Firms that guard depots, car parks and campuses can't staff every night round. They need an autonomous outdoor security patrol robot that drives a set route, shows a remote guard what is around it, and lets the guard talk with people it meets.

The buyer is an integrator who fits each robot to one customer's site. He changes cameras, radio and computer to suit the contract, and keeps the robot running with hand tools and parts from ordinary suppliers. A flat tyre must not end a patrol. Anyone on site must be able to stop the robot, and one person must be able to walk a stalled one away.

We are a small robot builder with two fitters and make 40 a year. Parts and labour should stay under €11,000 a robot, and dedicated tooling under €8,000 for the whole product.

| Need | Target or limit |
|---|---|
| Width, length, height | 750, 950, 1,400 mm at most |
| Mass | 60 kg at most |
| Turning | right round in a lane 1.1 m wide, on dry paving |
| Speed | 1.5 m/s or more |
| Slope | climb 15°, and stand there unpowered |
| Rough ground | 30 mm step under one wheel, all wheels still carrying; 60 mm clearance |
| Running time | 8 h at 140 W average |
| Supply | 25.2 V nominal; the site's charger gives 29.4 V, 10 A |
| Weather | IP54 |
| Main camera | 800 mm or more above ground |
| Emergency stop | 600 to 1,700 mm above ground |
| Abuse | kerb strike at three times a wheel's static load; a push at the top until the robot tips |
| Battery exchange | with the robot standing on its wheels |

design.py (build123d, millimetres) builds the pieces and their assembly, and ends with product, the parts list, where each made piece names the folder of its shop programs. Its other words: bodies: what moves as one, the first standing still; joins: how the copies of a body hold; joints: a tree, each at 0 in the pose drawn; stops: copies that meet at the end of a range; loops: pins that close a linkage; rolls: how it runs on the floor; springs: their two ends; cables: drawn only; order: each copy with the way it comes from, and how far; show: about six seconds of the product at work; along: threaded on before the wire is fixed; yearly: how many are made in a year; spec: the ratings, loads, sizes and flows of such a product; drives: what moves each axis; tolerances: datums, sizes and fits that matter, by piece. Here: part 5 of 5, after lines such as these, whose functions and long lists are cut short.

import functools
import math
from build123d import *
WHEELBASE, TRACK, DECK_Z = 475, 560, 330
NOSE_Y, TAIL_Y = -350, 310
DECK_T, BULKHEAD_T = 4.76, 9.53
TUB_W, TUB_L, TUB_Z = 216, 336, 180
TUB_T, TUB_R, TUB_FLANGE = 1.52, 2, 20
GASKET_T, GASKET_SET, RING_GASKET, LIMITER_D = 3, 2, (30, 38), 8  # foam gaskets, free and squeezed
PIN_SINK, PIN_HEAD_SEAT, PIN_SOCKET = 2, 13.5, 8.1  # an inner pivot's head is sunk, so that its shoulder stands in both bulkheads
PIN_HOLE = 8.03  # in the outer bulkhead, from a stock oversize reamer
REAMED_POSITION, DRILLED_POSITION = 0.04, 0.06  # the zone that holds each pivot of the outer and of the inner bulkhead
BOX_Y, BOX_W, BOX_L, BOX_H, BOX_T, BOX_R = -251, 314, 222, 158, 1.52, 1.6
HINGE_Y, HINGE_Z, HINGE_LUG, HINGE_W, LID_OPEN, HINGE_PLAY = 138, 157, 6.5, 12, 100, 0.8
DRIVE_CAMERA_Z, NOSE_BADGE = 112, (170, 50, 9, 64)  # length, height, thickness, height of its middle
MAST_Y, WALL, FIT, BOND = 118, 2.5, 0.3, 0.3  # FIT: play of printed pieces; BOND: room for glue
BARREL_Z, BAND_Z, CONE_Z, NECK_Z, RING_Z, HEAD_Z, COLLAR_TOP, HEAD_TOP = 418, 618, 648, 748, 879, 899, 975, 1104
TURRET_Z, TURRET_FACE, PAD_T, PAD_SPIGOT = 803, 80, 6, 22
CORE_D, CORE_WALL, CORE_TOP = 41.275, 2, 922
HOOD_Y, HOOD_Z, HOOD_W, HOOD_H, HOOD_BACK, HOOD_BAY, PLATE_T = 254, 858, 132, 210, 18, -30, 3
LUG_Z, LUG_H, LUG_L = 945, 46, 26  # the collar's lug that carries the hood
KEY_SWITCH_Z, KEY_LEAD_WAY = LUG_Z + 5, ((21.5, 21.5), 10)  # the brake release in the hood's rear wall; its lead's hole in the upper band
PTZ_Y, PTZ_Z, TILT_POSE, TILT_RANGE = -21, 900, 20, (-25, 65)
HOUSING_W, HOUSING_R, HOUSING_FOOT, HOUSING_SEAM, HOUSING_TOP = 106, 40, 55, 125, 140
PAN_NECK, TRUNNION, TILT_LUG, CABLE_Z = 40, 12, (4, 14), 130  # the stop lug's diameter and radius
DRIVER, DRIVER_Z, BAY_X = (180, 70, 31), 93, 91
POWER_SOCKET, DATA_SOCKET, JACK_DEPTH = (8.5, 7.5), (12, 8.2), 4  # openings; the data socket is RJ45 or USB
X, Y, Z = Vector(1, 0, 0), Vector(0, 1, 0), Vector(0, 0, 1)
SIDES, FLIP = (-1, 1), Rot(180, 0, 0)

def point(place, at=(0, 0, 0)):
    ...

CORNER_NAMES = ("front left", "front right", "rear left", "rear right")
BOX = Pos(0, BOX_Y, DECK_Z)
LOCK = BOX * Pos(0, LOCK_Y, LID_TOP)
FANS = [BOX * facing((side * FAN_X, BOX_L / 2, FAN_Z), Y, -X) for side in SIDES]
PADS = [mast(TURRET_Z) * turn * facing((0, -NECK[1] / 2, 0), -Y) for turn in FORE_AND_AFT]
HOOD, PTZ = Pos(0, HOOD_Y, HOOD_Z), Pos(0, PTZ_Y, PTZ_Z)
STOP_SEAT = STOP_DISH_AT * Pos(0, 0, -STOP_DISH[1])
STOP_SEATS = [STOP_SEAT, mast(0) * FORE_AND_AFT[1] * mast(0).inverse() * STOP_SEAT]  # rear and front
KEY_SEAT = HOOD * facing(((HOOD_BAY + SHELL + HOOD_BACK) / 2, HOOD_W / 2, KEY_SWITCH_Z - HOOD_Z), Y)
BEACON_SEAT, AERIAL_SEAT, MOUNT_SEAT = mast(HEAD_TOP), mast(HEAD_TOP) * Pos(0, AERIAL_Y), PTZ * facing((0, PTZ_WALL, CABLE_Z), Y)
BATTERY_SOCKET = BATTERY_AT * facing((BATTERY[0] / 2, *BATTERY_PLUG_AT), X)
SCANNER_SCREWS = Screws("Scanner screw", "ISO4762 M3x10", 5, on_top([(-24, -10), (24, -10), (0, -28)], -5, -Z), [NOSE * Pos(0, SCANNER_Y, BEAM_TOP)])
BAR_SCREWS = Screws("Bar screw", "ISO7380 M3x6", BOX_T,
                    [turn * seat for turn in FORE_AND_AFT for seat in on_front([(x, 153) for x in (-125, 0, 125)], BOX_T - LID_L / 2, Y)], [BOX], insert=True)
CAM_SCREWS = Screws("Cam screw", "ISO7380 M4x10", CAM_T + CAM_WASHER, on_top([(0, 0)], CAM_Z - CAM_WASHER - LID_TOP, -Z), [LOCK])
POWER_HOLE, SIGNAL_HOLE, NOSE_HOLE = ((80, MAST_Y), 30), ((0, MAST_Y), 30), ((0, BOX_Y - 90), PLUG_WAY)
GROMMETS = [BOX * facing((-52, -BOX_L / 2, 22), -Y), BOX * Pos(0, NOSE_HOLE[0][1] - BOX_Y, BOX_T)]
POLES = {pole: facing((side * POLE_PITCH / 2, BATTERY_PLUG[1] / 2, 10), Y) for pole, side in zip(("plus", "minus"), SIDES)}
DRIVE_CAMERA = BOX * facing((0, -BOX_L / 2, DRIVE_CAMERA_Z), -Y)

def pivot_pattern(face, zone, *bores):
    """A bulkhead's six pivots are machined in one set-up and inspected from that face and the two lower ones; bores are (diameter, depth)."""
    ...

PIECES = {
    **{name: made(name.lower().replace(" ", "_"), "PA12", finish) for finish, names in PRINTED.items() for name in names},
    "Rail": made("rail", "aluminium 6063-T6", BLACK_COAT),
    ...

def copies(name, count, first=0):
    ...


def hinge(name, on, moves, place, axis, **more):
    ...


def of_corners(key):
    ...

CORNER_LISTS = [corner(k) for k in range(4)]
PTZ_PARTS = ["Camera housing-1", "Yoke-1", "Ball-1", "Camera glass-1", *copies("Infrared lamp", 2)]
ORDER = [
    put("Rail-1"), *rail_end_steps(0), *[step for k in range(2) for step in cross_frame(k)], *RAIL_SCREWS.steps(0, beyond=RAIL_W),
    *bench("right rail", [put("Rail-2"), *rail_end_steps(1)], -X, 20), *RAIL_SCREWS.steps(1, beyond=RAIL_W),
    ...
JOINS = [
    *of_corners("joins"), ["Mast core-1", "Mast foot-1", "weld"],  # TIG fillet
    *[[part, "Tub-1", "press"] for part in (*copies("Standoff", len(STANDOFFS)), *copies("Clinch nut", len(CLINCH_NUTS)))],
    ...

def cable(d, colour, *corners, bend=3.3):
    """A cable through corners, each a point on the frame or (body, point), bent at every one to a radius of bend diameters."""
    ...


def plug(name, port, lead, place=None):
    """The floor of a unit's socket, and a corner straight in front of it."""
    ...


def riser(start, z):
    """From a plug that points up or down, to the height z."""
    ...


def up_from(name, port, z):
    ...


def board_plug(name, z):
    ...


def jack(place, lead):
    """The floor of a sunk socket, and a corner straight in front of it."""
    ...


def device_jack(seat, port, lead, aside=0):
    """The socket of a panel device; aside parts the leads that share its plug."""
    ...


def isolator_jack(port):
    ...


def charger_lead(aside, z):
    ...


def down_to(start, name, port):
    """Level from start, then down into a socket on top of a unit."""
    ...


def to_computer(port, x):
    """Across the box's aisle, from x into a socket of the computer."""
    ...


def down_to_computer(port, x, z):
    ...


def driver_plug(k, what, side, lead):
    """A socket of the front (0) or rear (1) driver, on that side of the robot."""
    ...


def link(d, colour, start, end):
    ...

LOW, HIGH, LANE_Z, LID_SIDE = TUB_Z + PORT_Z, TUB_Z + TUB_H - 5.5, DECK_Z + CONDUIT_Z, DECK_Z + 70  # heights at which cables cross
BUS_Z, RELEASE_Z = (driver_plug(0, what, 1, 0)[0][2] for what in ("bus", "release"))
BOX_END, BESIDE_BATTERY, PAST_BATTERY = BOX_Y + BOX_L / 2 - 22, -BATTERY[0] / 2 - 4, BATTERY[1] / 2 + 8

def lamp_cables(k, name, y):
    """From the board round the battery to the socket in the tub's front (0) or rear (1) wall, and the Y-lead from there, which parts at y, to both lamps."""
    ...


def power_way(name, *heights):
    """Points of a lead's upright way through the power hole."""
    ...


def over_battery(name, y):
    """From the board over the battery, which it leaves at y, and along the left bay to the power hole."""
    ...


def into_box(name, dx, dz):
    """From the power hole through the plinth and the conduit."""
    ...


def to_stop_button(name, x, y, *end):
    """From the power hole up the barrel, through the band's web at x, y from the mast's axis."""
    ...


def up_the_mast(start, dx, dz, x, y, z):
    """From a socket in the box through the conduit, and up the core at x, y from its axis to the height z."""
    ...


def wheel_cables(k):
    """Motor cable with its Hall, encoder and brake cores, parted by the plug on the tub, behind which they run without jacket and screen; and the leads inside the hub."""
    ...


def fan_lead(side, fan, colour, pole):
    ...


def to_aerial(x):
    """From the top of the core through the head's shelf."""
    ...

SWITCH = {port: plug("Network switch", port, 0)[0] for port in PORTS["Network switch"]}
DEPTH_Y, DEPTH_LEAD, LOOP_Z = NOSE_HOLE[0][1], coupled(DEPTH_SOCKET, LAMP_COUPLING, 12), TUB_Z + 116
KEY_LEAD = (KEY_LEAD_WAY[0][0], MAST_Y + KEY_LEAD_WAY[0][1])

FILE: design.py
# Rails
#   25.2 V, 50 A: battery > polarised plug > main fuse > isolator > fuse block; the minus pole goes to the block's bus.
#   29.4 V, 10 A: charging socket > its own 15 A fuse > the battery's side of main fuse and isolator. With the isolator off the pack charges and the robot
#     stays dead. With it on, the plug opens the socket's pilot contact: that breaks ARMED, and the board, which reads it, lets the computer shut down
#     and switches the converter off. The 40 mA that remain are under the charger's cut-off.
#   25.2 V, 40 A: fuse block > contactor > both drivers and the brake chopper. The board precharges this rail through 22 ohms (1.15 A at first), and reads it
#     with the contactor open to find a welded contact; that core, 0.5 mm2, leaves the rail through the 2 A fuse in the contactor's base.
#   25.2 V, 5 A: fuse block > control board, which switches coil, lamps, beacon and converter and makes 5 V, 1 A for itself.
#   ARMED, 2 A: board > pilot contact > both stop buttons > key switch > coil, precharge and the drivers' torque-off line. When it breaks, the brakes close.
#   25.2 V, 5 A: fuse block > both stop buttons > key switch > both drivers' release inputs, past contactor and board. The key latches at PUSH, where it
#     breaks ARMED and opens the brakes, so one person walks the robot by its hood; either stop button closes them again.
#   12 V, 10 A: fuse block > converter > computer, router, switch and fans. 48 V, 26 W: the switch, over Ethernet. 5 V: the computer's USB.
#   Cores: 6 mm2 from the battery to the contactor, 2 x 4 mm2 to a driver (25 A peak), 1.5 mm2 from the charging socket,
#     3 x 1 mm2 FEP to a wheel motor (7 A, 19 A for seconds), which with 12 signal cores, screen and jacket is 6.5 across.
#   On patrol: electronics, lamps and held brakes 94 W, their losses 11 W, rolling 35 W. 90 % of 1260 Wh last 8 h at these 140 W.
#   The left fan draws air in through its filter, the right one blows it out.
# Drivers and inputs
#   Wheel motors, Hall sensors, encoders and brakes: front and rear driver, one cable and plug a wheel; RS-485 to the board, and on to the computer.
#   Stop buttons, in series: of each, one contact in ARMED, one to the board's input, one in the release line. Scanner, depth and driving camera, navigation unit: the computer.
#   Aerial: one coaxial lead to the navigation unit, one to the router.
#   Turret cameras, intercom, and the pan and tilt camera with its own drives: the switch.
CABLES = [
    *[link(5, colour, riser(jack(BATTERY_SOCKET * POLES[pole], 0)[0], LOOP_Z), up_from(name, port, LOOP_Z))
      for colour, pole, name, port in (("red", "plus", "Main fuse", "in"), ("black", "minus", "Fuse block", "minus"))],
    link(5, "red", riser(isolator_jack("in"), plug("Main fuse", "out", 0)[0][2]), plug("Main fuse", "out", 0)[:1]),

    cable(5, "red", *down_to(isolator_jack("out"), "Fuse block", "plus")),
    cable(3, "red", *charger_lead(3.6, LOOP_Z + 8), (BAY_X, 84, LOOP_Z + 8), (BAY_X, -30, LOOP_Z + 8), *up_from("Main fuse", "charge", LOOP_Z + 8)[::-1]),
    link(3, "black", charger_lead(-3.6, RELEASE_Z - 12), up_from("Fuse block", "charge minus", RELEASE_Z - 12)),
    cable(2.5, "black", *charger_lead(0, LOOP_Z - 4), (70, 84, LOOP_Z - 4), (70, 84, HIGH - 5), (50, 60, HIGH - 5), *board_plug("charger", HIGH - 5)[::-1]),
    cable(2.5, "red", *up_from("Fuse block", "release", HIGH), (BAY_X + 9, 60, HIGH), *power_way("release feed", HIGH),
          *to_stop_button("release feed", 58, 4, *device_jack(STOP_SEAT, "left", 44, 2)[::-1])),
    cable(2.5, "red", *driver_plug(1, "release", 1, 28), *power_way("release", HIGH - 6),
          *to_stop_button("release", 58, 12, *device_jack(STOP_SEAT, "left", 44, -2)[::-1])),
    cable(4, "black", *device_jack(STOP_SEAT, "top", 20), (*KEY_LEAD, NECK_Z - 15), (*KEY_LEAD, KEY_SWITCH_Z), (0, MAST_Y + 40, KEY_SWITCH_Z),
          (0, HOOD_Y - 20, KEY_SWITCH_Z), *device_jack(KEY_SEAT, "back", 22)[::-1]),
    link(5, "black", device_jack(STOP_SEAT, "right", 28), device_jack(STOP_SEATS[1], "left", 28)),
    link(2.5, "red", driver_plug(1, "release", -1, 16), driver_plug(0, "release", -1, 16)),
    *[link(5, colour, up_from("Fuse block", f"drives {pole}", HIGH), up_from("Contactor", pole, HIGH)) for pole, colour in (("plus", "red"), ("minus", "black"))],
    *[cable(7, "black", *down_to(driver_plug(k, "power", -1, 0)[0], "Contactor", port)) for k, port in enumerate(("front", "rear"))],
    cable(5, "black", *plug("Contactor", "chopper", 24), (12 - BAY_X, -36, TUB_Z + TUB_T + 11), *plug("Brake chopper", "supply", 24)[::-1]),
    link(4, "black", up_from("Fuse block", "board", HIGH - 5), board_plug("supply", HIGH - 5)),
    link(3, "black", up_from("Contactor", "coil", RELEASE_Z + 6), board_plug("coil", RELEASE_Z + 6)),
    *[link(3, "violet", board_plug(port, BUS_Z), driver_plug(k, "bus", -1, 45)) for k, port in enumerate(("front bus", "rear bus"))],
    cable(3, "black", *over_battery("stop", 68), *to_stop_button("stop", 44, 12, *device_jack(STOP_SEAT, "bottom", 24)[::-1])),
    *lamp_cables(0, "head lamps", NOSE_Y + 26), *lamp_cables(1, "tail lamps", TAIL_Y - 18),
    *[lead for k in range(4) for lead in wheel_cables(k)],
    cable(5, "black", *up_from("Fuse block", "box", HIGH - 5), (POWER_HOLE[0][0] + 5, 84, HIGH - 5), *power_way("box", HIGH - 5), *into_box("box", 7, -4),
          (7, BOX_END - 40, 352), *plug("Converter", "supply", 42)[::-1]),
    cable(3, "violet", *over_battery("computer bus", 58), *into_box("computer bus", 7, 4), *to_computer("bus", 7)),
    cable(2.5, "black", *over_battery("converter", 63), *into_box("converter", 10, 0.5), (14, BOX_END - 40, 357), *plug("Converter", "remote", 49)[::-1]),
    cable(3, "black", *board_plug("beacon", HIGH), (7, 72, HIGH), (7, MAST_Y + 7, HIGH), (7, MAST_Y + 7, CORE_TOP + 40), (0, MAST_Y, HEAD_TOP - 30),
          (0, MAST_Y, HEAD_TOP + JACK_DEPTH)),
    *[link(3, "black", up_from("Converter", port, LID_SIDE), up_from(name, "power", LID_SIDE))
      for port, name in (("router", "Router"), ("switch", "Network switch"))],
    cable(3, "black", *up_from("Converter", "computer", LID_SIDE), *down_to_computer("power", 22, LID_SIDE)),
    *[fan_lead(side, fan, colour, pole) for side, fan in zip(SIDES, FANS) for colour, pole in zip(("red", "black"), SIDES)],
    link(4, "blue", up_from("Network switch", "router", LID_SIDE), up_from("Router", "network", LID_SIDE)),
    cable(4, "blue", *plug("Network switch", "computer", 20), *to_computer("network", 20)),
    cable(3, "black", *up_from("Navigation unit", "data", LID_SIDE), *plug("Computer", "navigation", 14)[::-1]),
    cable(3, "black", *[point(SCANNER_SCREWS.frames[0], at) for at in ((JACK_DEPTH - 38, 4, 9), (-56, 4, 10))],
          *[point(GROMMETS[0], at) for at in ((0, 0, 16), (0, 0, -14), (66, 0, -14))],
          *to_computer("scanner", 14)),
    cable(3, "black", *DEPTH_LEAD, (*DEPTH_LEAD[1][:2], DECK_Z - 36), (0, DEPTH_Y, DECK_Z - 36), (0, DEPTH_Y, LANE_Z), *to_computer("depth camera", 0)),
    cable(3, "black", point(DRIVE_CAMERA, (0, 0, JACK_DEPTH)), *down_to_computer("camera", 0, DECK_Z + DRIVE_CAMERA_Z)),
    *[cable(4, "blue", *up_the_mast(SWITCH[port], 0, -7 * end, 0, 7 * end, TURRET_Z), point(pad, (0, 0, PAD_T + JACK_DEPTH)))
      for port, end, pad in zip(("front turret", "rear turret"), SIDES, PADS)],
    cable(4, "blue", *up_the_mast(SWITCH["intercom"], -6.5, -4, -6.5, 5, LUG_Z), (0, MAST_Y + 35, LUG_Z), (0, HOOD_Y, LUG_Z),
          (HOOD_BAY - JACK_DEPTH, HOOD_Y, LUG_Z)),
    cable(4, "blue", *up_the_mast(SWITCH["pan and tilt"], -6.5, 4, -6.5, -3, PTZ_Z + CABLE_Z), *jack(MOUNT_SEAT * Pos(0, 0, -GASKET_SET), 24)[::-1]),
    cable(3, "black", *up_the_mast(plug("Navigation unit", "aerial", 0)[0], 0, 0, 7, 0, CORE_TOP + 40), *to_aerial(2)),
    cable(3, "black", *up_from("Router", "aerial", LID_SIDE + 12), *up_the_mast((-9, BOX_Y, LID_SIDE + 12), -9, 0, -11, 11, CORE_TOP + 40)[1:], *to_aerial(-2)),
]
WHEELS = [f"{name} wheel" for name in CORNER_NAMES]
SUSPENSIONS = [f"{name} suspension" for name in CORNER_NAMES]

product = {
    "name": "Outdoor security patrol robot",
    "yearly": 40,
    "pieces": PIECES,
    "bodies": {
        "frame": ["Rail-1"],
        **{body: names for lists in CORNER_LISTS for body, names in lists["bodies"].items()},
        "lid": ["Lid-1", "Lid gasket-1", "Front bar-1", "Rear bar-1", "Lock body-1", "Lock seal-1", "Lock nut-1", *copies("Hinge pin", 2),
                *BAR_SCREWS.names(), *BAR_SCREWS.names(inserts=True)],
        "lock": ["Lock plug-1", "Lock cam-1", "Cam washer-1", *CAM_SCREWS.names()],
        "yoke": ["Yoke-1"],
        "ball": PTZ_PARTS[2:],
    },
    "joins": JOINS,
    "joints": [
        *of_corners("joints"),
        hinge("pan", "frame", "yoke", PTZ * Pos(0, 0, HOUSING_FOOT + 5), Z),
        hinge("tilt", "yoke", "ball", PTZ, X, range=list(TILT_RANGE)),
        hinge("lid", "frame", "lid", BOX * Pos(0, HINGE_Y, HINGE_Z), -X, range=[0, LID_OPEN], holds_by=["Hinge pin-1", "Hinge sleeve-1"]),
        hinge("lock", "lid", "lock", LOCK, -Z, range=[0, 90], holds_by=["Lock plug-1", "Lock body-1"]),
    ],
    "loops": of_corners("loops"),
    "stops": [*of_corners("stops"), {"joint": "lid", "at": LID_OPEN, "between": ["Rear bar-1", "Rear post-1"]},
              *[{"joint": "tilt", "at": at, "between": ["Ball-1", "Yoke-1"]} for at in TILT_RANGE]],
    "springs": of_corners("springs"),
    "drives": [
        *of_corners("drives"),
        {"joint": "pan", "by": ["Camera housing-1", "Yoke-1"], "rated": 0.17, "peak": 0.24, "speed": 40},
        {"joint": "tilt", "by": ["Yoke-1", "Ball-1"], "rated": 0.08, "peak": 0.11, "speed": 60},
    ],
    "rolls": {"along": [0, -1, 0], "wheels": [[wheel, f"Tyre-{k + 1}"] for k, wheel in enumerate(WHEELS)]},
    "tolerances": {"Bulkhead": pivot_pattern(-1, REAMED_POSITION, (PIN_HOLE, BULKHEAD_T / 2)),
                   "Inner bulkhead": pivot_pattern(1, DRILLED_POSITION, (PIN_SOCKET, PIN_SINK / 2), (6, BULKHEAD_T / 2))},
    "cables": CABLES,
    "order": ORDER,
    "show": [
        {"move": {"roll": 700, "pan": -80}, "seconds": 2},
        {"move": {"pan": -20, "tilt": 45}, "seconds": 1.5},
        {"move": {"roll": 1100, "pan": 25, "tilt": -20, SUSPENSIONS[0]: 20, SUSPENSIONS[1]: 20}, "seconds": 1.2},
        {"move": {"roll": 1500, "pan": 70, "tilt": 0, SUSPENSIONS[0]: 0, SUSPENSIONS[1]: 0, SUSPENSIONS[2]: 20, SUSPENSIONS[3]: 20}, "seconds": 1.2},
        {"move": {"roll": 1700, "pan": 100, SUSPENSIONS[2]: 0, SUSPENSIONS[3]: 0}, "light": True, "seconds": 0.8},
    ],
    "spec": {"grams": 45000, "size": [640, 847, 1240], "volts": 25.2, "watts": 140, "run_hours": 8, "ip": 54,
             # A kerb at three times a wheel's share of the weight, upward and backward, the push at the head that just tips the robot, and a motor's peak torque
             "loads": [{"on": "Drum-1", "newtons": 375, "way": [0, 0, 1]}, {"on": "Drum-1", "newtons": 375, "way": [0, 1, 0]},
                       {"on": "Head-1", "newtons": 135, "way": [1, 0, 0]}, {"joint": WHEELS[0], "newton_metres": 25}]},
}
